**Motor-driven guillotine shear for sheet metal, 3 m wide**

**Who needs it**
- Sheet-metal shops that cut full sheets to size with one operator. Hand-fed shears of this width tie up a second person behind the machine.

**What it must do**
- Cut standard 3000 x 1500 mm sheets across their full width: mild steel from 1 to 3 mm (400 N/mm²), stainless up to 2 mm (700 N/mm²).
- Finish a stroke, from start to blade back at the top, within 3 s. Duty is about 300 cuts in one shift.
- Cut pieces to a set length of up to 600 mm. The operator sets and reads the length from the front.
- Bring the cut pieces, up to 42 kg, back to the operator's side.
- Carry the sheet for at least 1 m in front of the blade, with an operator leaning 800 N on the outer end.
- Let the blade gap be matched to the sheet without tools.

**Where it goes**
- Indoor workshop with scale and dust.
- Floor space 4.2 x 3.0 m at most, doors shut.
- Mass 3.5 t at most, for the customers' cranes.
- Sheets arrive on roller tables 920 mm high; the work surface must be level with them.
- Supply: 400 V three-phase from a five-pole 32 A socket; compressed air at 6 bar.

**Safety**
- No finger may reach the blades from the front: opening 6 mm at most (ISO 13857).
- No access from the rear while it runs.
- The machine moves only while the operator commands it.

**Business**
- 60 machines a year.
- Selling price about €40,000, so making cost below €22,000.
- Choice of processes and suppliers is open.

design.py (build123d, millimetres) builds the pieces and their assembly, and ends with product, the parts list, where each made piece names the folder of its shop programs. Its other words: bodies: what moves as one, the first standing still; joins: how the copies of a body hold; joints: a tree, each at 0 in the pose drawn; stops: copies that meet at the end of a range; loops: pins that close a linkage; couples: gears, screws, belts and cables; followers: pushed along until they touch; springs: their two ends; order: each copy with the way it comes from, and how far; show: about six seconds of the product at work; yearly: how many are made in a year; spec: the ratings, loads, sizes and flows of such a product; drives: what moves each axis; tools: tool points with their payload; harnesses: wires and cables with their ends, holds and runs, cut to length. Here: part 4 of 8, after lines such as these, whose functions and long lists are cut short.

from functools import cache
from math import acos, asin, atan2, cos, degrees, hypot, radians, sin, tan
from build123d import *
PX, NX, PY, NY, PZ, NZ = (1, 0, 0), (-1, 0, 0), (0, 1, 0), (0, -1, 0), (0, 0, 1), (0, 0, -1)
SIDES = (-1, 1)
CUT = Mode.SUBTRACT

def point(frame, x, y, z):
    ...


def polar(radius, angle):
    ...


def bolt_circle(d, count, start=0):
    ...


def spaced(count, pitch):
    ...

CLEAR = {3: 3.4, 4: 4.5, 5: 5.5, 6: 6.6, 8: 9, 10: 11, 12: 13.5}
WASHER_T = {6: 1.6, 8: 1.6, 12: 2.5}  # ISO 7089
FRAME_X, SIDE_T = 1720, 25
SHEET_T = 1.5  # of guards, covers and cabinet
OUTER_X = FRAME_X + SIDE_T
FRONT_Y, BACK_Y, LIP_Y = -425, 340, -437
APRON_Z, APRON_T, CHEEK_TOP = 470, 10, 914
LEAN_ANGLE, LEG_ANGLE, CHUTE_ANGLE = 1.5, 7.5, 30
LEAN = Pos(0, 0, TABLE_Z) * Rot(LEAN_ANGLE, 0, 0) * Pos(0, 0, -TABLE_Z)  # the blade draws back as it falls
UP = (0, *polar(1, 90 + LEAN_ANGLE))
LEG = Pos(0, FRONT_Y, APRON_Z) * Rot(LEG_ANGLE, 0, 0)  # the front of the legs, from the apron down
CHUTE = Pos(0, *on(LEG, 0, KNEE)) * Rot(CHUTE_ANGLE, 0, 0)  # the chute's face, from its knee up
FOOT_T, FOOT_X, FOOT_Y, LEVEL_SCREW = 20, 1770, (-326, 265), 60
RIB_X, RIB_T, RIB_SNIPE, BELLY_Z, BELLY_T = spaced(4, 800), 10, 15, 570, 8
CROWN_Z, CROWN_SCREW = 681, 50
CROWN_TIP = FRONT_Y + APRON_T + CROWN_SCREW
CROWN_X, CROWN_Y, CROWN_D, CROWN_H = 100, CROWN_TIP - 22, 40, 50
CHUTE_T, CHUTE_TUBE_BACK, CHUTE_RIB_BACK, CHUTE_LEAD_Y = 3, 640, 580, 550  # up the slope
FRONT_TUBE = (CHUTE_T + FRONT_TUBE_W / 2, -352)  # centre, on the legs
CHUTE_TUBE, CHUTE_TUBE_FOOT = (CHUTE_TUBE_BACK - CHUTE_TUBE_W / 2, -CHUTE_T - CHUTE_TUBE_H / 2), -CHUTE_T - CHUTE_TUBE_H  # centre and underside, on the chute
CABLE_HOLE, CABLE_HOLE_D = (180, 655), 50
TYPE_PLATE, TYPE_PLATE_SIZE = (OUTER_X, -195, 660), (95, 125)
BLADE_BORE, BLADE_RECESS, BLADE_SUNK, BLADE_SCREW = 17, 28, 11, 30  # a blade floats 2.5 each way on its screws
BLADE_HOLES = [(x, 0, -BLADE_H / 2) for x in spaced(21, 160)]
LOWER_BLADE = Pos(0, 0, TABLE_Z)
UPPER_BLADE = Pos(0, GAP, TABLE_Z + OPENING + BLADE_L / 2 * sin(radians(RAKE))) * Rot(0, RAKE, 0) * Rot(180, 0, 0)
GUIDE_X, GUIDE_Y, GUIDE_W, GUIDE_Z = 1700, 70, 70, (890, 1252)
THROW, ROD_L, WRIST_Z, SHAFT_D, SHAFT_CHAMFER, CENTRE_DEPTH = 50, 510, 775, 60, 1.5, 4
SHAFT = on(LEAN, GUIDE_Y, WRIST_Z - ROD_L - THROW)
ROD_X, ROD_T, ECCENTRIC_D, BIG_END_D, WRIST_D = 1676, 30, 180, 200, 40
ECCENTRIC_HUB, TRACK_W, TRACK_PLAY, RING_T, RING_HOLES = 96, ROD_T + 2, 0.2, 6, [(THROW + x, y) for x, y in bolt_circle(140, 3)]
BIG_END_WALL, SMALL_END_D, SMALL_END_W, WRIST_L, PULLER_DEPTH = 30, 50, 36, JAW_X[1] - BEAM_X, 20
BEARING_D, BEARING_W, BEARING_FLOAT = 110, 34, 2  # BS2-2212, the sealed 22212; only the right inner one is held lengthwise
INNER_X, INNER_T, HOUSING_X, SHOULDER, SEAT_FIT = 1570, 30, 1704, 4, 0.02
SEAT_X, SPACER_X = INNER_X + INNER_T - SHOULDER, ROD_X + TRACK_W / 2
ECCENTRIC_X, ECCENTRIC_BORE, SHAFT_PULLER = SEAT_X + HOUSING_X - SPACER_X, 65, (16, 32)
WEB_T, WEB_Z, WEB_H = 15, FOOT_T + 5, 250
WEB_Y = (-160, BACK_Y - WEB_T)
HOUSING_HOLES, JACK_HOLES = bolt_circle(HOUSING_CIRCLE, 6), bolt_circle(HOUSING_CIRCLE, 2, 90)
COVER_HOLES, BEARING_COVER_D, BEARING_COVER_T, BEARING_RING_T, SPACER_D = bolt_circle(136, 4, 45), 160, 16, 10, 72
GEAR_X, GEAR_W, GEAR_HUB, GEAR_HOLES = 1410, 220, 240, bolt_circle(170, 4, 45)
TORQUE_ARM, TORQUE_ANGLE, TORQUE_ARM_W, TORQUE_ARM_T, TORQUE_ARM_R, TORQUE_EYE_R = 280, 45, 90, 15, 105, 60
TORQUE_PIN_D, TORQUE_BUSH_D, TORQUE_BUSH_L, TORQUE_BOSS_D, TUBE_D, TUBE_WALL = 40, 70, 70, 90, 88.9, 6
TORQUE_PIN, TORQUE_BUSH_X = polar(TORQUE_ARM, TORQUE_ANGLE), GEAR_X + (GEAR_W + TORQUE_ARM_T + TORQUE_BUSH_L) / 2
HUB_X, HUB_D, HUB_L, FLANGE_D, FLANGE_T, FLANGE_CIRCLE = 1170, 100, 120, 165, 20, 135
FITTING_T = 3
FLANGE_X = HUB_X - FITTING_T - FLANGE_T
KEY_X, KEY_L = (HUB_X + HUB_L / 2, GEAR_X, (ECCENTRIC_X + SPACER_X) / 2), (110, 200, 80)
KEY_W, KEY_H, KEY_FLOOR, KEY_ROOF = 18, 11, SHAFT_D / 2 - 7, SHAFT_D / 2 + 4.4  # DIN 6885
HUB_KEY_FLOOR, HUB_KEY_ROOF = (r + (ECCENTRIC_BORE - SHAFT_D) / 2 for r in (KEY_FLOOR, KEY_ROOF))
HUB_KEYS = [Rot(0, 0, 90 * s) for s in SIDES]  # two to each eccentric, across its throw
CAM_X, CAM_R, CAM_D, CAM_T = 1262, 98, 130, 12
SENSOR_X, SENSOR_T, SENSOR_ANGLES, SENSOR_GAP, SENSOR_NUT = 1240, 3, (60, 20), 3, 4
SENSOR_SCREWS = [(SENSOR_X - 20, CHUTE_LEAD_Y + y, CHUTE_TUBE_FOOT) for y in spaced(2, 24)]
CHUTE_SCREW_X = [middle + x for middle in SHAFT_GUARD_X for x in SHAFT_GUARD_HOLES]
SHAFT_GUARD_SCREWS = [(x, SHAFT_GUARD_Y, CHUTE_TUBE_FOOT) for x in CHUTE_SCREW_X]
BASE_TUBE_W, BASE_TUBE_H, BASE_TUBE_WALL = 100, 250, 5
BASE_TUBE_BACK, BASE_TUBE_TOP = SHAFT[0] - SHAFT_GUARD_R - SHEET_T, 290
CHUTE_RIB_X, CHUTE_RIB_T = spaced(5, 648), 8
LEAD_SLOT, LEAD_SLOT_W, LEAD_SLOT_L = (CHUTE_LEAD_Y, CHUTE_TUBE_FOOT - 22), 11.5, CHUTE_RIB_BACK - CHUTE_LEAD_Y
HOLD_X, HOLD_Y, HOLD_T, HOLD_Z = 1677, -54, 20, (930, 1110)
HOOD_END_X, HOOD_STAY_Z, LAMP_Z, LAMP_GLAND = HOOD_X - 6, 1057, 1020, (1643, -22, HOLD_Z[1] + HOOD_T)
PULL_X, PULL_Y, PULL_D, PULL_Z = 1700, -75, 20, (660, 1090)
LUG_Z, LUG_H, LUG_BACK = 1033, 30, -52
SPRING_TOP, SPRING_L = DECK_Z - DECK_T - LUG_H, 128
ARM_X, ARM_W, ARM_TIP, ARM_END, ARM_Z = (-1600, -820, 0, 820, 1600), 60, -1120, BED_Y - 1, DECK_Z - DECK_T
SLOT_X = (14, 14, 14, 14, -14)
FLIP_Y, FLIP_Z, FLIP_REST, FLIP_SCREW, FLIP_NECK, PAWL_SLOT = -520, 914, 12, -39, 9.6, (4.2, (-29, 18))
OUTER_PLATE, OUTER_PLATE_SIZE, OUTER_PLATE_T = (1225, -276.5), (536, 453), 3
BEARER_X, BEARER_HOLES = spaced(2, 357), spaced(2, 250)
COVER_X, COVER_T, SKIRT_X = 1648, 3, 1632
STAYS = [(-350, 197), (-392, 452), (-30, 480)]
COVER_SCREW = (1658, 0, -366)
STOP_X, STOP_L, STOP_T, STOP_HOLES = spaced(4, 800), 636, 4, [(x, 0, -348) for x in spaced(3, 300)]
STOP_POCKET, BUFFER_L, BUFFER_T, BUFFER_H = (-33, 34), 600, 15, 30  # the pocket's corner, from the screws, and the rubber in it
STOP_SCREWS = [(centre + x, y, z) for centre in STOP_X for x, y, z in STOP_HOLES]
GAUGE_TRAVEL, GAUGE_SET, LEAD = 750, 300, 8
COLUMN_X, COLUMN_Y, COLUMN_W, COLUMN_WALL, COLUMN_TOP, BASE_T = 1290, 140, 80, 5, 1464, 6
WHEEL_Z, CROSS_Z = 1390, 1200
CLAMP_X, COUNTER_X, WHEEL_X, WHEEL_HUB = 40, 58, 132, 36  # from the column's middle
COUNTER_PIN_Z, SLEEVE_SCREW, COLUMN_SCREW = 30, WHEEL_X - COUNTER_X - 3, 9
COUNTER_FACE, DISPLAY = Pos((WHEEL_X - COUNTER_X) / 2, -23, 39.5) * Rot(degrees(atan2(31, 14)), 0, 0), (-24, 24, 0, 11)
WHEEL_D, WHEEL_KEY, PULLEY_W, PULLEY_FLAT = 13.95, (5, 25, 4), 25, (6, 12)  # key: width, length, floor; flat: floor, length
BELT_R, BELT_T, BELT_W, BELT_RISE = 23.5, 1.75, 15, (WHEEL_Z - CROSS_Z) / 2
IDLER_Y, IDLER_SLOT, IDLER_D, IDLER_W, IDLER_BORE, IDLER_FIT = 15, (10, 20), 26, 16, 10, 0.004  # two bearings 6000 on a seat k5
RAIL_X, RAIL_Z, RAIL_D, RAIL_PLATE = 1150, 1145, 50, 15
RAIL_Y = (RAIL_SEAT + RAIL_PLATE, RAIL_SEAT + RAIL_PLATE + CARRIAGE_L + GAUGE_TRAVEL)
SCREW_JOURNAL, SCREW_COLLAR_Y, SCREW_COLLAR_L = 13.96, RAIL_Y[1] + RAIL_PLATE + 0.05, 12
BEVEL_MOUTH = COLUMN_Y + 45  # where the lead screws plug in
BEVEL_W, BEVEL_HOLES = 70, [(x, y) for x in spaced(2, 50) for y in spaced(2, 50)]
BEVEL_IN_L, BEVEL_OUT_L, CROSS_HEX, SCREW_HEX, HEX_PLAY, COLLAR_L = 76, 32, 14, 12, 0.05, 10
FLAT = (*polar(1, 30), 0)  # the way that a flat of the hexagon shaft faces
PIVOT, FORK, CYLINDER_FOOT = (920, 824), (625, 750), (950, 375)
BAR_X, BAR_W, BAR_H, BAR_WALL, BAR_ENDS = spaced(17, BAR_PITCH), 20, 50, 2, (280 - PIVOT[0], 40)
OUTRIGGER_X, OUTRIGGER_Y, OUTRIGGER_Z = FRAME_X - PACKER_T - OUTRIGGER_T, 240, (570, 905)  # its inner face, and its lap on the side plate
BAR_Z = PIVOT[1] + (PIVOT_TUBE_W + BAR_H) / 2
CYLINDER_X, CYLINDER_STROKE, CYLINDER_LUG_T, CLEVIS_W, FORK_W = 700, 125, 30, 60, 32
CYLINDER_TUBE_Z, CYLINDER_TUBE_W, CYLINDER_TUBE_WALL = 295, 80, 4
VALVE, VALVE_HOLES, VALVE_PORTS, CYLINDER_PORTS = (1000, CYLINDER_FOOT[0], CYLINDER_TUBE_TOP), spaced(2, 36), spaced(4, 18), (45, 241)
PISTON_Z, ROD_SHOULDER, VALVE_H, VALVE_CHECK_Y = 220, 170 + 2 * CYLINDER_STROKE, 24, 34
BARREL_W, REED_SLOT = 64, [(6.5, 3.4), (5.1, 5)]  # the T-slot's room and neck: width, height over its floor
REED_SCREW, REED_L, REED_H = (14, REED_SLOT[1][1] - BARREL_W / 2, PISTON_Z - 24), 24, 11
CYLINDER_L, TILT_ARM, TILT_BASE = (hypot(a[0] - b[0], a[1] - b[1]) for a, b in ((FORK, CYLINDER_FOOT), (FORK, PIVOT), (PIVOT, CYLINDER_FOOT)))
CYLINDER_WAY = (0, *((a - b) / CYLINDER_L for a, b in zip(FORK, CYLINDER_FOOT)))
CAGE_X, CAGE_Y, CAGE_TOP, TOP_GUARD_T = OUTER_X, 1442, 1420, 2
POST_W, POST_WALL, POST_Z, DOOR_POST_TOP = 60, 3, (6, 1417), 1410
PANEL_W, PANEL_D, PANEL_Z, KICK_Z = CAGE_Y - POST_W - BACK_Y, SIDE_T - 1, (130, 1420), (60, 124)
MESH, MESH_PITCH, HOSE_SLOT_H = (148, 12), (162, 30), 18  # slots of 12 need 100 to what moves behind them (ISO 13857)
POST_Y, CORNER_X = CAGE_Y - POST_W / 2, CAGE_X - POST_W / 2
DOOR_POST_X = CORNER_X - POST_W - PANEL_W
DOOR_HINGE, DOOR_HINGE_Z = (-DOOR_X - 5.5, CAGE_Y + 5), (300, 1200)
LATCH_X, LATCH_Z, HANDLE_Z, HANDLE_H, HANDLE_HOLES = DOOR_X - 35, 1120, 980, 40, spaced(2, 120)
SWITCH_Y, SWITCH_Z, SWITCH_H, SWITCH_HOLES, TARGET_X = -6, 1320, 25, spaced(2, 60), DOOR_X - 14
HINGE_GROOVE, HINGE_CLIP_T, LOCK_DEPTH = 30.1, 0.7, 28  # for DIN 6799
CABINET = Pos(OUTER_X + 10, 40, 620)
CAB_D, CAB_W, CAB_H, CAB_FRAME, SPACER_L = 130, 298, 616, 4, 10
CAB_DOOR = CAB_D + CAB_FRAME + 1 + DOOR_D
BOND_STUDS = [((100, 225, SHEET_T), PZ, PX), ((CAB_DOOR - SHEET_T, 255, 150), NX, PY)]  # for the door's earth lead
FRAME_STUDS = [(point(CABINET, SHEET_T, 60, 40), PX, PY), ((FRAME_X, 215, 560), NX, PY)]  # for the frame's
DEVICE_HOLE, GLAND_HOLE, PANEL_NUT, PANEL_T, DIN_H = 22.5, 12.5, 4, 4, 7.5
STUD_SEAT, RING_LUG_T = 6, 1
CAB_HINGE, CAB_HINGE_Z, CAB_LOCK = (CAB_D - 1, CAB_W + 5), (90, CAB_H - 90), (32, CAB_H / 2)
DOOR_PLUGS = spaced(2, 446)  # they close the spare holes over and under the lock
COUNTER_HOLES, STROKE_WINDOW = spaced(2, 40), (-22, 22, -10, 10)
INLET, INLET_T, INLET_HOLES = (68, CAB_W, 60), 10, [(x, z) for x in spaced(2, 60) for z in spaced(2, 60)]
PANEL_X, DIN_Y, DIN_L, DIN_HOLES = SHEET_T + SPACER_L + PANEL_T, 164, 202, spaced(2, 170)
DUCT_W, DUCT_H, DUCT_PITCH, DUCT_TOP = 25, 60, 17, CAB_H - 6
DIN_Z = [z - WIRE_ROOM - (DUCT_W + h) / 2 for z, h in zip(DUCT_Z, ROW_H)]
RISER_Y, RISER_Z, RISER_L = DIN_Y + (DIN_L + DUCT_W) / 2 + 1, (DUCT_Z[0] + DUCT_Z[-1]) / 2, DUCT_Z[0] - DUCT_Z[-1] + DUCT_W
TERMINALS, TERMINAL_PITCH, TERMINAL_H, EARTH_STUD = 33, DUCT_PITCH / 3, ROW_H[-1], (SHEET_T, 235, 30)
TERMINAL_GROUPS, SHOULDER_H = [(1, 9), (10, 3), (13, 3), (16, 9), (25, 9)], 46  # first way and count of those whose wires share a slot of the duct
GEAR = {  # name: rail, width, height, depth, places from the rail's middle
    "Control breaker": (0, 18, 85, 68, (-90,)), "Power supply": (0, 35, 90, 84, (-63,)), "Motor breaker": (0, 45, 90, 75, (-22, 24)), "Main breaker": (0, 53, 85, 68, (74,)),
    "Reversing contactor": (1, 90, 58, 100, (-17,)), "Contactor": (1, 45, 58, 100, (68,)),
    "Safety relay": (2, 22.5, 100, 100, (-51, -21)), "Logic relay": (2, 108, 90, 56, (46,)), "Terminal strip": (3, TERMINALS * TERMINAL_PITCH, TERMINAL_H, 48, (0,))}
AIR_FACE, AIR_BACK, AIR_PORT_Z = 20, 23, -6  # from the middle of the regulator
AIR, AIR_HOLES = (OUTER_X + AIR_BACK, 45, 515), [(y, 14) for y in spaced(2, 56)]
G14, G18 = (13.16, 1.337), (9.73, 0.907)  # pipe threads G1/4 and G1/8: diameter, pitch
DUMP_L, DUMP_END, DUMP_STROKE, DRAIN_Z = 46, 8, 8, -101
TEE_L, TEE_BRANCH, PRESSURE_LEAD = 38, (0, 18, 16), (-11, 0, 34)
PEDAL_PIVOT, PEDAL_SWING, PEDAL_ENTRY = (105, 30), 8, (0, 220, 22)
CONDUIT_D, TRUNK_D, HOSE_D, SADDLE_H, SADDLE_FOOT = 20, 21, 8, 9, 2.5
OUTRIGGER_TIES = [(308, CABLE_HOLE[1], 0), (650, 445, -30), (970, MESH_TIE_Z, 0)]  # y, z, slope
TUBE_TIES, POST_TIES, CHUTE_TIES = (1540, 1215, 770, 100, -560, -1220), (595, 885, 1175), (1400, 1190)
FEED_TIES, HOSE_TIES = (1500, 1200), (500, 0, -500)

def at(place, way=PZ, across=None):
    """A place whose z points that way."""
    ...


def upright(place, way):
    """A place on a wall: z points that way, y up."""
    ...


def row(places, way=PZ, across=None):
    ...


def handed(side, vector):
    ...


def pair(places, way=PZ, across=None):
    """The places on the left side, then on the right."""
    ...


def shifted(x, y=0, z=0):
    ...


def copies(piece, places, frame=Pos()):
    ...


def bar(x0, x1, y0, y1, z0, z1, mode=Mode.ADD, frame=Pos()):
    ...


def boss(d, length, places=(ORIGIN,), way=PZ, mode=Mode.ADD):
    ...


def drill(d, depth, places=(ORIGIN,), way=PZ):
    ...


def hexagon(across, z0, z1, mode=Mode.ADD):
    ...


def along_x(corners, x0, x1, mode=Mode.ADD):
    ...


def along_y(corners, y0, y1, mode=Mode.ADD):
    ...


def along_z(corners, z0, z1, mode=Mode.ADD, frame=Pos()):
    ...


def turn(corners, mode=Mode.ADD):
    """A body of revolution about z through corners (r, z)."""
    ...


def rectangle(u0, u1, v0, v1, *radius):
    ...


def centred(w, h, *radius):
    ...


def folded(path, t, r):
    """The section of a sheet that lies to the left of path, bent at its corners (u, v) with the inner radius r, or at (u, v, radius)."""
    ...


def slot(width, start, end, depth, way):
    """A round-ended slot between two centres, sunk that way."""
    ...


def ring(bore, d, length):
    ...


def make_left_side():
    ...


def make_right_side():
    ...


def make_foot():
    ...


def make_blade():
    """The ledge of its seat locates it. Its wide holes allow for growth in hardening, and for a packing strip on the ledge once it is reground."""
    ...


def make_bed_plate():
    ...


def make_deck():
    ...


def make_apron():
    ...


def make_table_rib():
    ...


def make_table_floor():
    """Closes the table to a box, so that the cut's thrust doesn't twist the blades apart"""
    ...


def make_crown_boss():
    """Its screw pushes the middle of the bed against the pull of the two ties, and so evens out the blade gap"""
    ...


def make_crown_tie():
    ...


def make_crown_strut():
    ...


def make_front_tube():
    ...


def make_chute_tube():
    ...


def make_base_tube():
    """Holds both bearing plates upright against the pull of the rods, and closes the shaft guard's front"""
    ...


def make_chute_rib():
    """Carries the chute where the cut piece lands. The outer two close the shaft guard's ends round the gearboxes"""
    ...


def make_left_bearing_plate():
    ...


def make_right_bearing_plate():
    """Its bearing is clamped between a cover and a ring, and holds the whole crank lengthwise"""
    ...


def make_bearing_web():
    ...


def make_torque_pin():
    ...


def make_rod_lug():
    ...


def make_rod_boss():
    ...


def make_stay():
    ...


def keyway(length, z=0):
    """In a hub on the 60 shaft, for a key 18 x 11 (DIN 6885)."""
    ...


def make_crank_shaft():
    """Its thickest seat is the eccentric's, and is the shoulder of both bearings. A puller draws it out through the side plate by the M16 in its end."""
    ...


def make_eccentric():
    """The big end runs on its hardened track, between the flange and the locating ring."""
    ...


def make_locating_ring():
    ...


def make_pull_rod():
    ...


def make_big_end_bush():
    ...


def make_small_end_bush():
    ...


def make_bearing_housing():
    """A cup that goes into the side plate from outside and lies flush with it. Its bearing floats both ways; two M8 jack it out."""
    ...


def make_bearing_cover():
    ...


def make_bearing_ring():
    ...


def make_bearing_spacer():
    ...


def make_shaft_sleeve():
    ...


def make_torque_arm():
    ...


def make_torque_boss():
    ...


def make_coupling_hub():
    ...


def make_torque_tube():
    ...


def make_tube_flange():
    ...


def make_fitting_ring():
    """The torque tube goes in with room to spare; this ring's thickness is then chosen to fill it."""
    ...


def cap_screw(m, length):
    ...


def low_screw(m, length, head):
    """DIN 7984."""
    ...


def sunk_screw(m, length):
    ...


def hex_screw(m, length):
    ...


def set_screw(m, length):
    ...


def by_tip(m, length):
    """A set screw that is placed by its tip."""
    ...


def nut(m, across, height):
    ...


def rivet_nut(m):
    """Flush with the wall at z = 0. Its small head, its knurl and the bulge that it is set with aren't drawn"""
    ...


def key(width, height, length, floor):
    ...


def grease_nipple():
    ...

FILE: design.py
# ---------------------------------------------------------------- bought units

def gearmotor_case():
    """Shaft-mounted bevel gearbox with a braked motor of size 100, which points to the rear"""
    half, drop = GEAR_W / 2, -25
    with BuildPart() as p:
        along_x([(-130, -180, 15), (250, -180, 15), (250, 90, 20), (130, 130, 60), (-130, 130, 125)], 6 - half, half - 6)
        boss(205, GEAR_W, [(-half, 0, 0)], PX)
        drill(85.2, GEAR_W, [(-half, 0, 0)], PX)
        for s in SIDES:
            drill(12, 24, [(s * half, *hole) for hole in GEAR_HOLES], handed(s, NX))
        boss(215, 20, [(0, 250, drop)], PY)
        boss(172, 260, [(0, 270, drop)], PY)
        for angle in range(0, 180, 15):  # cooling fins
            bar(-98, 98, 285, 530, -2, 2, frame=Pos(0, 0, drop) * Rot(0, angle, 0))
        boss(198, 160, [(0, 530, drop)], PY)  # cowl over brake and fan
        rim = p.edges().sort_by(Axis.Y).last
        fillet(rim, 15)
        for z in spaced(11, 14):  # its air inlet
            slot(7, *[rim.arc_center + (s * (75**2 - z**2)**0.5, 0, z) for s in SIDES], 8, NY)
        along_z(rectangle(-55, 55, 330, 460, 10), 50, 125)  # terminal box, with the brake's rectifier; its DC side is led out to the cabinet
        boss(26, 22, [(0, 460, 100)], PY)  # power socket M23
        boss(20, 25, [(0, 170, 110)])  # filler and breather
        with Locations(at((-5, 230, 110), PX)):  # lifting eye
            add(ring(25, 45, 10))
        boss(22, 6, [(x, 250, z) for x, z in ((-70, -130), (70, -155))], PY)  # oil sight glass and drain plug
    return p.part


def hollow_shaft():
    with BuildPart() as p:
        boss(85, GEAR_HUB)
        keyway(GEAR_HUB)
    return p.part


def proximity_switch():
    with BuildPart() as p:
        turn([(0, 0), (9, 0), (9, -45), (6, -45), (6, -50), (0, -50)])
    return p.part


def ball_handle():
    with BuildPart() as p:
        boss(10, 105, [(0, 0, -14)])
        with Locations((0, 0, 95)):
            Sphere(17.5)
    return p.part


def wing_screw():
    with BuildPart() as p:
        turn([(0, 0), (4, 0), (4, 12), (8, 12), (8, 20, 2), (0, 20)])
        along_y(rectangle(-32, 32, 12, 19.5, 3), -3.5, 3.5)
    return p.part


def buffer():
    """Cushions the cut piece at the chute's foot"""
    with BuildPart() as p:
        along_x(rectangle(0, BUFFER_T, 0, BUFFER_H, STOP_T), -BUFFER_L / 2, BUFFER_L / 2)
    return p.part


def lamp():
    with BuildPart() as p:
        bar(-1610, 1610, 0, 6, -10, 10)
        bar(1610, 1655, 0, 20, -10, 10)
    return p.part


def handwheel():
    with BuildPart() as p:
        turn([(0, 0), (15, 0), (15, 12), (24, 18), (24, WHEEL_HUB), (0, WHEEL_HUB)])
        turn(rectangle(78, 101, 31, 56, 10))
        for s in SIDES:
            along_y([(s * 15, 16), (s * 88, 34), (s * 88, 48), (s * 15, 32)], -16, 16)
        with BuildPart(mode=Mode.PRIVATE) as grip:
            turn([(0, 50), (7, 50), (7, 60), (10, 62), (11.5, 148, 4), (0, 148)])
        with Locations((88, 0, 0)):
            add(grip.part)
        drill(14, WHEEL_HUB)
        bar(0, 9.3, -2.5, 2.5, 0, WHEEL_HUB, CUT)
    return p.part


def counter_case():
    length = WHEEL_X - COUNTER_X - 6
    with BuildPart() as p:
        along_x([(-30, -44, 5), (30, -44, 5), (30, 55, 5), (-16, 55, 3), (-30, 24, 3)], 0, length)
        bar(*DISPLAY, -1, 1, CUT, COUNTER_FACE)
        boss(8, 2, [point(COUNTER_FACE, x, -7, -1) for x in spaced(3, 19)], Plane(COUNTER_FACE).z_dir)  # keys
        drill(22.1, length, way=PX)
        drill(28.1, 10.1, [(19.95, 0, 0)], PX)
        boss(6, 6, [(0, 0, COUNTER_PIN_Z)], NX)
    return p.part


def clamp_lever():
    with BuildPart() as p:
        turn([(0, -50), (3, -50), (3, 0), (6.5, 0), (6.5, 6), (8, 8), (8, 24, 3), (0, 24)])
        along_y([(0, 12), (66, 24, 3), (66, 32, 3), (0, 23)], -5, 5)
    return p.part


def pulley():
    """28 teeth of 5 pitch."""
    with BuildPart() as p:
        boss(43.4, PULLEY_W, [(0, 0, -PULLEY_W / 2)])
        drill(3, 17, [(*polar(21.1, 360 * k / 28), -8.5) for k in range(28)])
        boss(48, 1.5, [(0, 0, -10), (0, 0, 8.5)])
        drill(14, PULLEY_W, [(0, 0, -PULLEY_W / 2)])
        drill(5, 25, way=PX)
    return p.part


def belt():
    """The idler presses on the back of its rear span."""
    reach = BELT_R + IDLER_D / 2
    wrap = degrees(asin(reach / hypot(IDLER_Y, BELT_RISE)) - atan2(IDLER_Y, BELT_RISE))
    with BuildPart() as p:
        with BuildSketch(Plane.YZ):
            for r, mode in ((BELT_R, Mode.ADD), (BELT_R - BELT_T, CUT)):
                with BuildLine():
                    over = CenterArc((0, BELT_RISE), r, -wrap, 180 + wrap)
                    under = CenterArc((IDLER_Y, 0), reach - r, 180 - wrap, wrap)
                    Line(over @ 0, under @ 0)
                    Line(over @ 1, (-r, 0))
                    mirror(about=Plane.XZ)
                make_face(mode=mode)
        extrude(amount=BELT_W / 2, both=True)
    return p.part


def bevel_shaft(length, across, depth):
    """A hollow shaft, with the collar that its bearings hold."""
    with BuildPart() as p:
        boss(25, length)
        boss(34, 8, [(0, 0, 8)])
        hexagon(across + HEX_PLAY, length - depth, length, CUT)
    return p.part


def shaft_collar():
    with BuildPart() as p:
        boss(28, COLLAR_L)
        hexagon(CROSS_HEX + HEX_PLAY, 0, COLLAR_L, CUT)
        drill(5, 14, [(0, 0, COLLAR_L / 2)], FLAT)
    return p.part

def counter_sleeve():
    length = WHEEL_X - COUNTER_X
    with BuildPart() as p:
        turn([(7, 0.2), (11, 0.2), (11, 20), (14, 20), (14, 30), (11, 30), (11, length), (7, length)])
        drill(4, 11, [(0, 0, SLEEVE_SCREW)], PX)
    return p.part


def bevel_case():
    half = BEVEL_W / 2
    with BuildPart() as p:
        bar(-half, half, -half, half, -half, half)
        drill(25.1, BEVEL_W, [(-half, 0, 0)], PX)
        drill(25.1, half, way=PY)
        drill(34.1, 8.1, [(-30.05, 0, 0), (21.95, 0, 0)], PX)
        drill(34.1, 8.1, [(0, 20.95, 0)], PY)
        drill(6, 14, [(*hole, half) for hole in BEVEL_HOLES], NZ)
    return p.part


def lead_screw():
    """The rail end holds it both ways, between its shoulder and a collar; its hexagon floats in the bevel gearbox."""
    free, shoulder, length = 1.5, RAIL_Y[1] - 2 - BEVEL_MOUTH, round(SCREW_COLLAR_Y + SCREW_COLLAR_L + 1 - BEVEL_MOUTH)
    with BuildPart() as p:
        turn([(0, free), (10, free), (10, shoulder), (SCREW_JOURNAL / 2, shoulder), (SCREW_JOURNAL / 2, length), (0, length)])
        hexagon(SCREW_HEX, -23, free)
    return p.part


def screw_collar():
    with BuildPart() as p:
        add(ring(14, 25, SCREW_COLLAR_L))
        drill(6, 13, [(0, 0, SCREW_COLLAR_L / 2)], PX)
    return p.part


def cylinder_barrel():
    """ISO 15552, bore 50, with its rear clevis; the pin lies on the x axis."""
    with BuildPart() as p:
        along_x([(-13, -13, 12), (13, -13, 12), (13, 20), (-13, 20)], -CLEVIS_W / 2, CLEVIS_W / 2)
        bar(-16, 16, -15, 15, -15, 18, CUT)
        for r, z0, z1 in ((6, 20, 60), (12, 60, 225), (6, 225, 258)):
            along_z(centred(BARREL_W, BARREL_W, r), z0, z1)
        for s in SIDES:  # the profile's sensor slots lie outside its pressure wall
            for w, h in REED_SLOT:
                bar(*[s * REED_SCREW[0] + x for x in spaced(2, w)], REED_SCREW[1], REED_SCREW[1] - h, 60, 258, CUT)
        boss(40, 25, [(0, 0, 258)])
        boss(16, 22, [(0, BARREL_W / 2, z) for z in CYLINDER_PORTS], PY)  # throttles in the G1/4 ports
        drill(12.1, CLEVIS_W, [(-CLEVIS_W / 2, 0, 0)], PX)
        drill(20.1, 283 - PISTON_Z + CYLINDER_STROKE, [(0, 0, 283)], NZ)
    return p.part


def cylinder_rod():
    """The fork is turned on its M16 x 1.5, up to 4 either way, until the table lies level; its nut locks it."""
    with BuildPart() as p:
        boss(20, ROD_SHOULDER - PISTON_Z, [(0, 0, PISTON_Z)])
        boss(16, 32, [(0, 0, ROD_SHOULDER)])
        hexagon(24, CYLINDER_L - 72, CYLINDER_L - 64)
        along_x([(-16, CYLINDER_L - 64), (16, CYLINDER_L - 64), (16, CYLINDER_L + 19, 10), (-16, CYLINDER_L + 19, 10)], -FORK_W / 2, FORK_W / 2)
        bar(-8, 8, -16, 16, CYLINDER_L - 32, CYLINDER_L + 19, CUT)
        drill(16.1, FORK_W, [(-FORK_W / 2, 0, CYLINDER_L)], PX)
    return p.part


def reed_switch():
    """The piston's magnet closes it once the table has given way for the cut. Its set screw bears on the slot's floor, and presses its foot under the lips"""
    (room, lips), (neck, face) = REED_SLOT
    play = 0.3
    with BuildPart() as p:
        bar(*spaced(2, room - play), -REED_L, 6, play, lips)
        bar(*spaced(2, neck - play), -REED_L, 6, lips, face + play)
        along_z(rectangle(-5, 5, -REED_L, 6, 2), face + play, REED_H)
        drill(3, REED_H)
    return p.part


def valve():
    """With neither coil fed it centres."""
    with BuildPart() as p:
        bar(-40, 40, -18, 18, 0, VALVE_H)
        for s in SIDES:
            bar(s * 40, s * 95, -15, 15, 1, 30)  # coil
        bar(-38, 38, 18, VALVE_CHECK_Y, 2, VALVE_H - 2)  # twin pilot check valve
        boss(14, 16, [(x, VALVE_CHECK_Y, VALVE_H / 2) for x in VALVE_PORTS], PY)  # two fittings to each working port
        boss(14, 16, [(x, -18, VALVE_H / 2) for x in spaced(3, 22)], NY)
        drill(CLEAR[4], VALVE_H, [(x, 0, 0) for x in VALVE_HOLES])
    return p.part


def regulator_body():
    with BuildPart() as p:
        along_z(centred(2 * AIR_FACE, 2 * AIR_FACE, 5), -26, 20)
        bar(-AIR_BACK, -AIR_FACE, -35, 35, 5, 22)
        drill(CLEAR[5], AIR_BACK - AIR_FACE, [(-AIR_BACK, *hole) for hole in AIR_HOLES], PX)
        for s in SIDES:
            drill(G14[0], 13, [(0, s * AIR_FACE, AIR_PORT_Z)], (0, -s, 0))  # G1/4 port
        drill(G18[0], 9, [(AIR_FACE, 0, 0)], NX)
        drill(28, 10, [(0, 0, -26), (0, 0, 10)])  # bowl and bonnet screw in
        drill(7, 2 * AIR_FACE, [(0, -AIR_FACE, AIR_PORT_Z)], PY)  # the way through filter and valve
        drill(3, AIR_FACE, [(AIR_FACE, 0, AIR_PORT_Z / 2)], NX)
    return p.part


def regulator_knob():
    with BuildPart() as p:
        turn([(0, 10), (14, 10), (14, 20), (20, 20), (20, 32), (17, 33), (17, 76, 3), (4, 76), (4, 86), (0, 86)])
        drill(4, 40, [(*place, 38) for place in bolt_circle(36, 10)])
    return p.part


def filter_bowl():
    with BuildPart() as p:
        turn([(0, -16), (14, -16), (14, -26), (16, -26), (16, -95, 10), (4, -95), (4, DRAIN_Z), (0, DRAIN_Z)])
        drill(5, 6, [(0, 0, DRAIN_Z)])
    return p.part


def drain_tap():
    with BuildPart() as p:
        turn([(0, 5), (2.5, 5), (2.5, 0), (8, 0), (8, -7), (3, -7), (3, -19), (0, -19)])
    return p.part


def port_thread(size):
    """The male end of a fitting, below z = 0."""
    boss(size[0], 9, way=NZ)


def dump_valve_body():
    """Its sleeve, drawn forward, shuts off the supply and vents the machine."""
    with BuildPart() as p:
        port_thread(G14)
        boss(18, DUMP_L)
        for z in (0, DUMP_L - DUMP_END):
            hexagon(19, z, z + DUMP_END)
        drill(7, DUMP_L + 9, [(0, 0, DUMP_L)], NZ)
        drill(G14[0], 11, [(0, 0, DUMP_L)], NZ)
    return p.part


def air_tee():
    with BuildPart() as p:
        port_thread(G14)
        along_z(rectangle(-9, 9, -9, 9, 2), 0, TEE_L)
        boss(15, 10, [TEE_BRANCH], NY)
        drill(7, TEE_L + 9, [(0, 0, TEE_L)], NZ)
        drill(G14[0], 11, [(0, 0, TEE_L)], NZ)
        drill(5, TEE_BRANCH[1], [TEE_BRANCH], NY)
        drill(G18[0], 10, [TEE_BRANCH], NY)
    return p.part


def pressure_switch():
    with BuildPart() as p:
        port_thread(G18)
        hexagon(19, 0, 8)
        turn([(0, 8), (11, 8), (11, 42, 2), (0, 42)])
    return p.part


def pressure_gauge():
    with BuildPart() as p:
        turn([(0, -8), (4.865, -8), (4.865, 0), (8, 0), (8, 10), (20, 10), (20, 34), (18, 34), (18, 33), (0, 33)])
    return p.part


def air_nipple():
    with BuildPart() as p:
        turn([(3.6, -9), (6.58, -9), (6.58, 7), (6, 7), (6, 14), (4.7, 15), (4.7, 18), (6, 19), (5, 22), (5, 27), (3.6, 27)])
        add(nut(7.2, 17, 7))
    return p.part


def hose_fitting():
    with BuildPart() as p:
        turn([(3, -9), (6.58, -9), (6.58, 0), (7.5, 0), (7.5, 20), (3, 20)])
        add(nut(6, 17, 7))
    return p.part


def tube_plug(w, h, wall):
    def inset(by, *radius):
        return centred(w - 2 * by, h - 2 * by, *radius)
    with BuildPart() as p:
        along_z(inset(0, 2 * wall), 0, wall)
        along_z(inset(wall + 1, wall / 2), -14, 0)
        for z in (-13, -9, -5):  # its ribs, as the tube presses them back
            along_z(inset(wall, wall), z, z + 2)
        along_z(inset(1.5 * wall + 1), -14, 0, CUT)
    return p.part


def hinge_leaf(side):
    """The fixed leaf (-1) carries the lower knuckle and the pin, the moving one (1) the upper knuckle."""
    with BuildPart() as p:
        bar(side * 5.5, side * 20, -5, 0, -30, 30)
        boss(10, 30, way=(0, 0, side))
        bar(0, side * 6, -5, 0, 0, side * 30)
        if side < 0:
            boss(6, HINGE_GROOVE + 3)
            turn(rectangle(2, 3, HINGE_GROOVE, HINGE_GROOVE + HINGE_CLIP_T + 0.05), CUT)  # a clip keeps the door from being lifted off
        else:
            drill(6.1, 30)
    return p.part


def lock_housing():
    with BuildPart() as p:
        turn([(7, 4), (12, 4), (14, 2), (14, 0), (11, 0), (11, -18), (7, -18)])
    return p.part


def lock_cam():
    with BuildPart() as p:
        boss(13.9, LOCK_DEPTH, way=NZ)
        bar(-5, 5, -1.5, 1.5, 0, 4)
        along_z(rectangle(-9, 28, -9, 9, 4), -LOCK_DEPTH, -25)
        for s in SIDES:  # the ramps draw the door onto its gasket
            along_x([(3 * s, -25), (9 * s, -25), (9 * s, -27.5)], 8, 28, CUT)
        drill(6, 16, [(0, 0, -LOCK_DEPTH)])
    return p.part


def inside_handle():
    """Opens the cage's lock from within, which also stops the machine"""
    with BuildPart() as p:
        turn([(0, -12), (3, -12), (3, 0), (7, 0), (7, 24), (0, 24)])
        along_y(rectangle(-30, 30, 18, 32, 5), -6, 6)
    return p.part


def type_plate():
    with BuildPart() as p:
        along_x(centred(*TYPE_PLATE_SIZE, 4), 0, 0.5)
    return p.part


def bow_handle():
    reach = HANDLE_HOLES[1]
    with BuildPart() as p:
        along_y(folded([(reach + 8, 0), (reach + 8, HANDLE_H), (-reach - 8, HANDLE_H), (-reach - 8, 0)], 14, 6), -10, 10)
        drill(6, 14, [(x, 0, 0) for x in HANDLE_HOLES])
    return p.part


def switch_half(height, hole):
    with BuildPart() as p:
        along_z(rectangle(-40, 40, -10, 10, 3), 0, height)
        drill(hole, height, [(x, 0, 0) for x in SWITCH_HOLES])
    return p.part


def device_head(face):
    """A 22 mm device: its threaded barrel, and what stands before the panel as corners (r, z)."""
    with BuildPart() as p:
        turn([(0, -14), (11, -14), (11, 0), *face])
    return p.part


def push_button():
    return device_head([(15, 0), (15, 9), (13.5, 11), (12, 11), (12, 9), (11.5, 9), (11.5, 11.5), (0, 11.5)])


def key_switch():
    with BuildPart() as p:
        add(device_head([(15, 0), (15, 9), (13.5, 11), (9, 11), (9, 19), (0, 19)]))
        bar(-1, 1, -5, 5, 12, 19, CUT)
    return p.part


def selector():
    with BuildPart() as p:
        add(device_head([(15, 0), (15, 9), (13.5, 11), (0, 11)]))
        along_z(rectangle(-3.5, 3.5, -12, 12, 3), 11, 25)
    return p.part


def mushroom():
    with BuildPart() as p:
        turn([(0, 7), (7.9, 7), (7.9, 21), (20, 21), (20, 35, 7), (0, 35)])
    return p.part


def contact_block(w, h, length):
    with BuildPart() as p:
        along_z(centred(w, h, 3), -length, 0)
        drill(22, 14, way=NZ)
    return p.part


def main_switch_plate():
    with BuildPart() as p:
        along_z(rectangle(-33, 33, -33, 33, 4), 0, 6)
        boss(22, 14, way=NZ)
        drill(10.1, 14, [(0, 0, 6)], NZ)
    return p.part


def main_switch_knob():
    with BuildPart() as p:
        turn([(0, -6), (5, -6), (5, 6.2), (33, 6.2), (33, 20, 3), (27, 20), (26, 14), (0, 14)])
        along_z([(-24, -5, 4), (31, -8, 3), (31, 8, 3), (-24, 5, 4)], 14, 36)
        drill(7, 20, [(18, -10, 28)], PY)  # for a padlock
    return p.part


def stroke_counter():
    with BuildPart() as p:
        along_z(rectangle(-31, 31, -26, 26, 2), 0, 4)
        bar(-22.5, 22.5, -11.5, 11.5, -40, 0)
        bar(*STROKE_WINDOW, 3, 4, CUT)
        drill(CLEAR[3], 4, [(0, y, 0) for y in COUNTER_HOLES])
    return p.part


def lamp_plug():
    with BuildPart() as p:
        turn([(0, -8), (6, -8), (6, 0), (9, 0), (9, 25, 5), (0, 25)])
        boss(15, 28, [(0, 0, 15)], PY)
        boss(18, 18, [(0, 28, 15)], PY)
    return p.part


def mains_inlet():
    """IEC 60309, five poles, 32 A; its flange has its own seal and brass inserts"""
    with BuildPart() as p:
        along_z(rectangle(-38, 38, -38, 38, 6), 0, INLET_T)
        turn([(0, INLET_T), (35, INLET_T), (35, 85), (32, 85), (32, 40), (0, 40)])
        boss(6, 38, [(*place, 40) for place in bolt_circle(30, 5, 270)])
        drill(5, INLET_T, [(*hole, 0) for hole in INLET_HOLES])
    return p.part


def din_rail():
    """35 x 7.5, along x."""
    with BuildPart() as p:
        along_x(folded([(-17.5, 6.5), (-13.5, 6.5), (-13.5, 0), (13.5, 0), (13.5, 6.5), (17.5, 6.5)], 1, 0.5), -DIN_L / 2, DIN_L / 2)
        drill(CLEAR[4], 1, [(x, 0, 0) for x in DIN_HOLES])
    return p.part


def duct(length, junctions=()):
    """Its fingers end in a bead for the lid, and are broken out where other ducts meet it."""
    half = DUCT_W / 2
    with BuildPart() as p:
        bar(-length / 2, length / 2, -half, half, 0, DUCT_H)
        for wall, top in ((1, DUCT_H - 1.5), (1.5, DUCT_H)):
            bar(-length / 2, length / 2, wall - half, half - wall, 1, top, CUT)
        with Locations(*[(x, 0, 12) for x in spaced(int(length / DUCT_PITCH), DUCT_PITCH)]):
            Box(12, DUCT_W, DUCT_H, align=(Align.CENTER, Align.CENTER, Align.MIN), mode=CUT)
        for x in junctions:
            bar(x - 15, x + 15, 0, half, 12, DUCT_H, CUT)
        drill(CLEAR[4], 1, [(x, 0, 0) for x in DIN_HOLES])
    return p.part


def duct_lid(length):
    lip = [(DUCT_W / 2 - inset, DUCT_H + z) for inset, z in ((0, 1), (0, 0), (1.5, 0), (1.5, -1.5), (1, -1.5), (2, -3.5), (2.5, -3.5), (2.5, 0))]
    with BuildPart() as p:
        along_x(lip + [(-y, z) for y, z in reversed(lip)], -length / 2, length / 2)
    return p.part


def rail_device(name):
    """Switchgear that clips on the 35 rail, whose face is z = 0; its terminals lie on the two shoulders."""
    _, w, h, depth, _ = GEAR[name]
    shoulder, nose, ways = min(0.65 * depth, SHOULDER_H), min(22, h / 2 - 11), TERMINALS if name == "Terminal strip" else round(w / 9)
    with BuildPart() as p:
        bar(-w / 2, w / 2, -h / 2, h / 2, -4, shoulder)
        bar(-w / 2, w / 2, -nose, nose, shoulder, depth)
        bar(-w, w, -17.5, 17.5, -1, 0, CUT)
        bar(-w, w, -17, 17, -4, 0, CUT)
        drill(4, 3, [(x, s * (h / 2 + nose) / 2, shoulder) for s in SIDES for x in spaced(ways, w / ways)], NZ)
        if name == "Motor breaker":
            boss(30, 3, [(0, 0, depth)])
            bar(-3, 3, -14, 14, depth, depth + 13)
        if name in ("Control breaker", "Main breaker"):
            bar(2 - w / 2, w / 2 - 2, 2, 8, depth, depth + 9)
        if name == "Logic relay":
            bar(-45, 5, -14, 14, depth - 1, depth, CUT)
            boss(8, 2, [(28 + x, y, depth) for x, y in bolt_circle(22, 4)])
    return p.part


def earth_stud():
    with BuildPart() as p:
        turn([(0, 0), (6.5, 0), (6.5, STUD_SEAT), (3, STUD_SEAT), (3, 18), (0, 18)])
    return p.part


def tie_saddle():
    """The cable runs along x over its two bridges"""
    with BuildPart() as p:
        bar(-11, 11, -8, 8, 0, SADDLE_H)
        bar(-4.5, 4.5, -8, 8, SADDLE_FOOT, SADDLE_H - 2, CUT)
        drill(8, SADDLE_H, [(0, 0, SADDLE_FOOT)])
        drill(CLEAR[4], SADDLE_FOOT)
    return p.part


def edge_grommet():
    """Lines the slot in which the crank sensors' leads pass a chute rib"""
    half, lip = CHUTE_RIB_T / 2, 1.5
    with BuildPart() as p:
        for d, x0, x1 in ((18, -half - lip, -half), (LEAD_SLOT_W, -half, half), (18, half, half + lip)):
            boss(d, x1 - x0, [(x0, 0, 0)], PX)
            bar(x0, x1, 0, LEAD_SLOT_L, -d / 2, d / 2)
        slot(10, *[(-half - lip, y, 0) for y in (0, LEAD_SLOT_L)], 2 * (half + lip), PX)
    return p.part


def edge_trim():
    """Covers the sheet's edge at z = 0, where the air hose passes"""
    half, wall = MESH[0] / 2 - 2, 1.5
    with BuildPart() as p:
        along_y(rectangle(-SHEET_T / 2 - wall, SHEET_T / 2 + wall, -5, wall, 1), -half, half)
        bar(-SHEET_T / 2, SHEET_T / 2, -half, half, -5, 0, CUT)
    return p.part


def cable_entry():
    """Seals the way from the cabinet through the side plate, catches behind it with a bead, and grips the cables there"""
    length, r = SHEET_T + SPACER_L + SIDE_T, CABLE_HOLE_D / 2 + 0.6  # its wall is squeezed by an eighth
    with BuildPart() as p:
        turn([(21, -3), (30, -3), (30, 0), (r, 0), (r, length), (r + 0.8, length), (r - 2, length + 3), (TRUNK_D / 2, length + 3), (TRUNK_D / 2, length - 10), (21, length - 20)])
    return p.part


def pedal_base():
    with BuildPart() as p:
        along_z(rectangle(-45, 45, 20, 220, 8), 0, 8)
        along_z(rectangle(-45, 45, 112, 220, 8), 8, 40)
        for s in SIDES:
            bar(s * 36, s * 45, 95, 125, 8, 40)
        drill(8.1, 90, [(-45, *PEDAL_PIVOT)], PX)
        drill(25, 10, [PEDAL_ENTRY], NY)
    return p.part


def pedal_hood():
    with BuildPart() as p:
        along_y([(-72, 0), (72, 0), (72, 55, 150), (54, 128, 16), (-54, 128, 16), (-72, 55, 150)], -16, 100)
        along_y([(-68, 0), (68, 0), (68, 55, 146), (51, 124, 12), (-51, 124, 12), (-68, 55, 146)], -16, 14, CUT)
        along_y([(-64, 0), (64, 0), (64, 55, 142), (48, 121, 10), (-48, 121, 10), (-64, 55, 142)], 14, 84, CUT)
        along_x([(18, 0, 8), (80, 0, 8), (98, 32, 30), (98, 95, 40), (86, 128, 15), (-6, 128, 6), (-15, 26, 10)], -75, 75, Mode.INTERSECT)
        along_y([(-45, 40), (45, 40), (40, 88, 10), (-40, 88, 10)], 92, 220)
        along_x([(220, 40), (220, 88), (210, 88)], -45, 45, CUT)
        bar(-45, 45, 20, 220, 0, 40, CUT)
    return p.part


def pedal_tread():
    with BuildPart() as p:
        along_x([(-95, 3), (-20, -4), (5, -4), (5, 4), (-20, 4), (-95, 11)], -35, 35)
        boss(8, 88, [(-44, 0, 0)], PX)
    return p.part


# ---------------------------------------------------------------- assembly

def on_shaft(x, way=PX, across=UP):
    """Left and right on the crank's axis, with x toward the throw."""
    return pair([(x, *SHAFT)], way, across)


def round_shaft(x, holes, way=NX):
    return pair([(x, SHAFT[0] + y, SHAFT[1] + z) for y, z in holes], way)


def on_rails(y, places=((0, 0),), way=PY):
    return [at((s * RAIL_X + x, y, RAIL_Z + z), way, PZ) for s in SIDES for x, z in places]


def on_front(places, y=0):
    """On the cabinet's front wall."""
    return [CABINET * upright((x, y, z), NY) for x, _, z in places]


def on_plate(z, ys=(0,), x=DIN_H):
    """On the cabinet's mounting plate, or on the face of a rail."""
    return [CABINET * upright((PANEL_X + x, DIN_Y + y, z), PX) for y in ys]


def on_rail(name):
    rail, *_, places = GEAR[name]
    return copies(rail_device(name), on_plate(DIN_Z[rail], places))


def cage_walls(heights):
    z = sum(heights) / 2
    return ([upright((s * CAGE_X, BACK_Y + PANEL_W / 2, z), handed(s, NX)) for s in SIDES]
            + [upright((s * (CAGE_X - POST_W - PANEL_W / 2), CAGE_Y, z), NY) for s in SIDES])


BLADE_SEATS = [blade * at((x, -BLADE_SUNK, z), PY) for blade in (LOWER_BLADE, LEAN * UPPER_BLADE) for x, _, z in BLADE_HOLES]
CARRIAGE_Y = RAIL_Y[0] + GAUGE_SET
BEARERS = [s * OUTER_PLATE[0] + x for s in SIDES for x in BEARER_X]
CLIP_X = [*ARM_X, *BEARERS]
FLIPS = [Pos(arm + x, FLIP_Y, FLIP_Z) for arm, x in zip(ARM_X, SLOT_X)]
HINGES = [Pos(*DOOR_HINGE, z) for z in DOOR_HINGE_Z] + [CABINET * Pos(*CAB_HINGE, z) for z in CAB_HINGE_Z]
LOCKS = [at((LATCH_X, CAGE_Y, LATCH_Z), PY, PX), CABINET * at((CAB_DOOR, *CAB_LOCK), PX, NY)]
SPARE_HOLES = [Pos(0, 0, z) * LOCKS[1] for z in DOOR_PLUGS]
CAM = at((CAM_X, *SHAFT), PX, (0, *polar(1, CHUTE_ANGLE + SENSOR_ANGLES[0])))
RADIAL = Rot(0, 90, 0)
COLLARS = pair([(RAIL_X - BEVEL_IN_L / 2 - 0.2, COLUMN_Y, CROSS_Z)], NX, NZ)
COLLAR_SCREWS = [collar * at((0, 0, COLLAR_L / 2), FLAT) * Pos(0, 0, CROSS_HEX / 2) for collar in COLLARS]
SADDLES = {
    **{f"outrigger {k}": at((OUTRIGGER_X, y, z), NX, (0, *polar(1, slope))) for k, (y, z, slope) in enumerate(OUTRIGGER_TIES, 1)},
    **{f"tube {k}": at((x, CYLINDER_FOOT[0] - CYLINDER_TUBE_W / 2, CYLINDER_TUBE_Z), NY, NX) for k, x in enumerate(TUBE_TIES, 1)},
    **{f"post {k}": at((DOOR_POST_X, POST_Y - POST_W / 2, z), NY, PZ) for k, z in enumerate(POST_TIES, 1)},
    **{f"chute {k}": CHUTE * at((x, CHUTE_LEAD_Y, CHUTE_TUBE_FOOT), NZ, NX) for k, x in enumerate(CHUTE_TIES, 1)},
    **{f"feed {k}": at((x, *VALVE[1:]), PZ, NX) for k, x in enumerate(FEED_TIES, 1)},
    **{f"hose {k}": at((x, CYLINDER_FOOT[0] + CYLINDER_TUBE_W / 2, CYLINDER_TUBE_Z), PY, NX) for k, x in enumerate(HOSE_TIES, 1)},
}
STUDS = [CABINET * at(*stud) for stud in ((EARTH_STUD, PX, PY), *BOND_STUDS)] + [at(*stud) for stud in FRAME_STUDS]
RISER = CABINET * at((PANEL_X, RISER_Y, RISER_Z), PX, PZ)
BARS = [Pos(x, PIVOT[0], BAR_Z) for x in BAR_X]
CYLINDERS = pair([(CYLINDER_X, *CYLINDER_FOOT)], CYLINDER_WAY, PX)
REED = CYLINDERS[1] * upright(REED_SCREW, NY)
AIR_IN, AIR_OUT = (Pos(AIR) * upright((0, s * AIR_FACE, AIR_PORT_Z), (0, s, 0)) for s in SIDES)
PRESSURE_SWITCH = AIR_OUT * at(TEE_BRANCH, PY, PX)

if __name__ == "__main__":
    assembly = Compound(children=[
        Pos(-FRAME_X, 0, 0) * make_left_side(),  # Left side-1
        Pos(FRAME_X, 0, 0) * make_right_side(),  # Right side-1
        Pos(TYPE_PLATE) * type_plate(),  # Type plate-1
        *copies(make_foot(), [Pos(s * FOOT_X, y, FOOT_T / 2) * Rot(0, 90 - 90 * s, 0) for s in SIDES for y in FOOT_Y]),  # Foot
        *copies(hex_screw(16, LEVEL_SCREW), pair([(FOOT_X, y, LEVEL_SCREW) for y in FOOT_Y])),  # Levelling screw
        *copies(nut(16, 24, 8), pair([(FOOT_X, y, FOOT_T) for y in FOOT_Y])),  # Levelling nut
        LOWER_BLADE * make_bed_plate(),  # Bed plate-1
        Pos(0, 0, ARM_Z) * make_deck(),  # Deck-1
        Pos(0, FRONT_Y, APRON_Z) * make_apron(),  # Apron-1
        *copies(make_table_rib(), [Pos(x, 0, ARM_Z) for x in RIB_X]),  # Table rib
        Pos(0, 0, BELLY_Z) * make_table_floor(),  # Table floor-1
        Pos(0, CROWN_Y, CROWN_Z) * make_crown_boss(),  # Crown boss-1
        *copies(make_crown_tie(), [Pos(0, CROWN_Y, CROWN_Z) * Rot(0, 90 - 90 * s, 0) for s in SIDES]),  # Crown tie
        at((0, CROWN_TIP, CROWN_Z), PY) * make_crown_strut(),  # Crown strut-1
        at((0, CROWN_TIP, CROWN_Z), NY) * by_tip(16, CROWN_SCREW),  # Crown screw-1
        LEG * Pos(0, *FRONT_TUBE) * make_front_tube(),  # Front tube-1
        *copies(rivet_nut(8), row([(x, CHUTE_T, z) for x, _, z in STOP_SCREWS], NY), LEG),  # Stop plate nut
        *copies(rivet_nut(6), pair([(COVER_SCREW[0], COVER_T, COVER_SCREW[2])], NY), LEG),  # Leg nut
        CHUTE * Pos(0, *CHUTE_TUBE) * make_chute_tube(),  # Chute tube-1
        *copies(rivet_nut(6), row([(x, CHUTE_TUBE_BACK, CHUTE_TUBE[1]) for x in CHUTE_SCREW_X], PY) + row(SENSOR_SCREWS + SHAFT_GUARD_SCREWS, NZ), CHUTE),  # Chute nut
        Pos(0, BASE_TUBE_BACK - BASE_TUBE_W / 2, BASE_TUBE_TOP - BASE_TUBE_H / 2) * make_base_tube(),  # Base tube-1
        *copies(make_chute_rib(), [Pos(x, 0, 0) for x in CHUTE_RIB_X]),  # Chute rib
        CHUTE * Pos(CHUTE_RIB_X[-1], *LEAD_SLOT) * edge_grommet(),  # Edge grommet-1
        Pos(-INNER_X - INNER_T / 2, *SHAFT) * make_left_bearing_plate(),  # Left bearing plate-1
        Pos(INNER_X + INNER_T / 2, *SHAFT) * make_right_bearing_plate(),  # Right bearing plate-1
        *copies(make_bearing_web(), pair([((INNER_X + INNER_T + FRAME_X) / 2, y, WEB_Z) for y in WEB_Y])),  # Bearing web
        *copies(make_torque_pin(), round_shaft(INNER_X + INNER_T, [TORQUE_PIN])),  # Torque pin
        *copies(make_rod_lug(), [Pos(s * PULL_X, PULL_Y, LUG_Z + LUG_H / 2) * Rot(0, 90 - 90 * s, 0) for s in SIDES]),  # Rod lug
        *copies(make_rod_boss(), shifted(PULL_X, PULL_Y, SPRING_TOP)),  # Rod boss
        *copies(make_stay(), pair([(FRAME_X, *stay) for stay in STAYS], NX) + row([(0, HOLD_Y, HOOD_STAY_Z)], NY)),  # Stay
        *copies(make_blade(), [LOWER_BLADE, LEAN * UPPER_BLADE]),  # Blade
        *copies(ring(13, 24, WASHER_T[12]), BLADE_SEATS),  # Blade washer
        *copies(low_screw(12, BLADE_SCREW, 7), [place * Pos(0, 0, WASHER_T[12]) for place in BLADE_SEATS]),  # Blade screw

        *copies(make_bearing_housing(), on_shaft(HOUSING_X, across=PY)),  # Bearing housing
        *copies(sunk_screw(8, 20), round_shaft(OUTER_X, HOUSING_HOLES, PX)),  # Housing screw
        *copies(ring(76.1, BEARING_D, BEARING_W), on_shaft(HOUSING_X) + on_shaft(SEAT_X, NX)),  # Main bearing outer
        *copies(ring(SHAFT_D, 76, BEARING_W), on_shaft(HOUSING_X) + on_shaft(SEAT_X, NX)),  # Main bearing inner
        at((INNER_X - BEARING_COVER_T, *SHAFT), PX, PY) * make_bearing_cover(),  # Bearing cover-1
        at((INNER_X + INNER_T + BEARING_RING_T, *SHAFT), NX, PY) * make_bearing_ring(),  # Bearing ring-1
        *copies(cap_screw(8, 55), row([(INNER_X - BEARING_COVER_T, *hole) for hole in COVER_HOLES], NX), Pos(0, *SHAFT)),  # Bearing cover screw
        *copies(make_crank_shaft(), on_shaft(HUB_X)),  # Crank shaft
        *copies(key(KEY_W, KEY_H, KEY_L[0], KEY_FLOOR), on_shaft(KEY_X[0])),  # Coupling key
        *copies(key(KEY_W, KEY_H, KEY_L[1], KEY_FLOOR), on_shaft(KEY_X[1])),  # Drive key
        *copies(key(KEY_W, KEY_H, KEY_L[2], HUB_KEY_FLOOR), [place * way for place in on_shaft(KEY_X[2]) for way in HUB_KEYS]),  # Hub key
        *copies(make_eccentric(), on_shaft(ECCENTRIC_X)),  # Eccentric
        *copies(make_locating_ring(), on_shaft(SPACER_X)),  # Locating ring
        *copies(sunk_screw(6, 16), [place * Pos(*hole, RING_T) for place in on_shaft(SPACER_X) for hole in RING_HOLES]),  # Ring screw
        *copies(make_bearing_spacer(), on_shaft(SPACER_X) + on_shaft(SEAT_X)),  # Bearing spacer
        *copies(set_screw(10, 16), [place * Pos(HUB_D / 2, 0, 0) * RADIAL for place in on_shaft(KEY_X[0])]),  # Key screw
        *copies(make_pull_rod(), shifted(ROD_X, GUIDE_Y, WRIST_Z), LEAN),  # Pull rod
        *copies(make_big_end_bush(), pair([(ROD_X, GUIDE_Y, WRIST_Z - ROD_L)], PX, PY), LEAN),  # Big end bush
        *copies(make_small_end_bush(), pair([(ROD_X, GUIDE_Y, WRIST_Z)], PX), LEAN),  # Small end bush
        *copies(grease_nipple(), pair([(ROD_X, GUIDE_Y + BIG_END_D / 2 + BIG_END_WALL, WRIST_Z - ROD_L)], PY), LEAN),  # Grease nipple
        *copies(make_shaft_sleeve(), on_shaft(GEAR_X + GEAR_HUB / 2)),  # Shaft sleeve
        *copies(gearmotor_case(), shifted(GEAR_X, *SHAFT)),  # Gearmotor case
        *copies(hollow_shaft(), on_shaft(GEAR_X - GEAR_HUB / 2)),  # Gearmotor shaft
        *copies(make_torque_arm(), on_shaft(GEAR_X + GEAR_W / 2, across=(0, *TORQUE_PIN))),  # Torque arm
        *copies(make_torque_boss(), round_shaft(TORQUE_BUSH_X, [TORQUE_PIN])),  # Torque boss
        *copies(hex_screw(12, 35), round_shaft(GEAR_X + GEAR_W / 2 + TORQUE_ARM_T, GEAR_HOLES, PX)),  # Torque arm screw
        *copies(ring(TORQUE_PIN_D, TORQUE_BUSH_D, TORQUE_BUSH_L), round_shaft(TORQUE_BUSH_X, [TORQUE_PIN])),  # Torque bush
        *copies(make_coupling_hub(), on_shaft(HUB_X)),  # Coupling hub
        *copies(make_fitting_ring(), on_shaft(HUB_X - FITTING_T)),  # Fitting ring
        *copies(make_tube_flange(), on_shaft(FLANGE_X)),  # Tube flange
        at((-FLANGE_X - FLANGE_T / 2, *SHAFT), PX) * make_torque_tube(),  # Torque tube-1
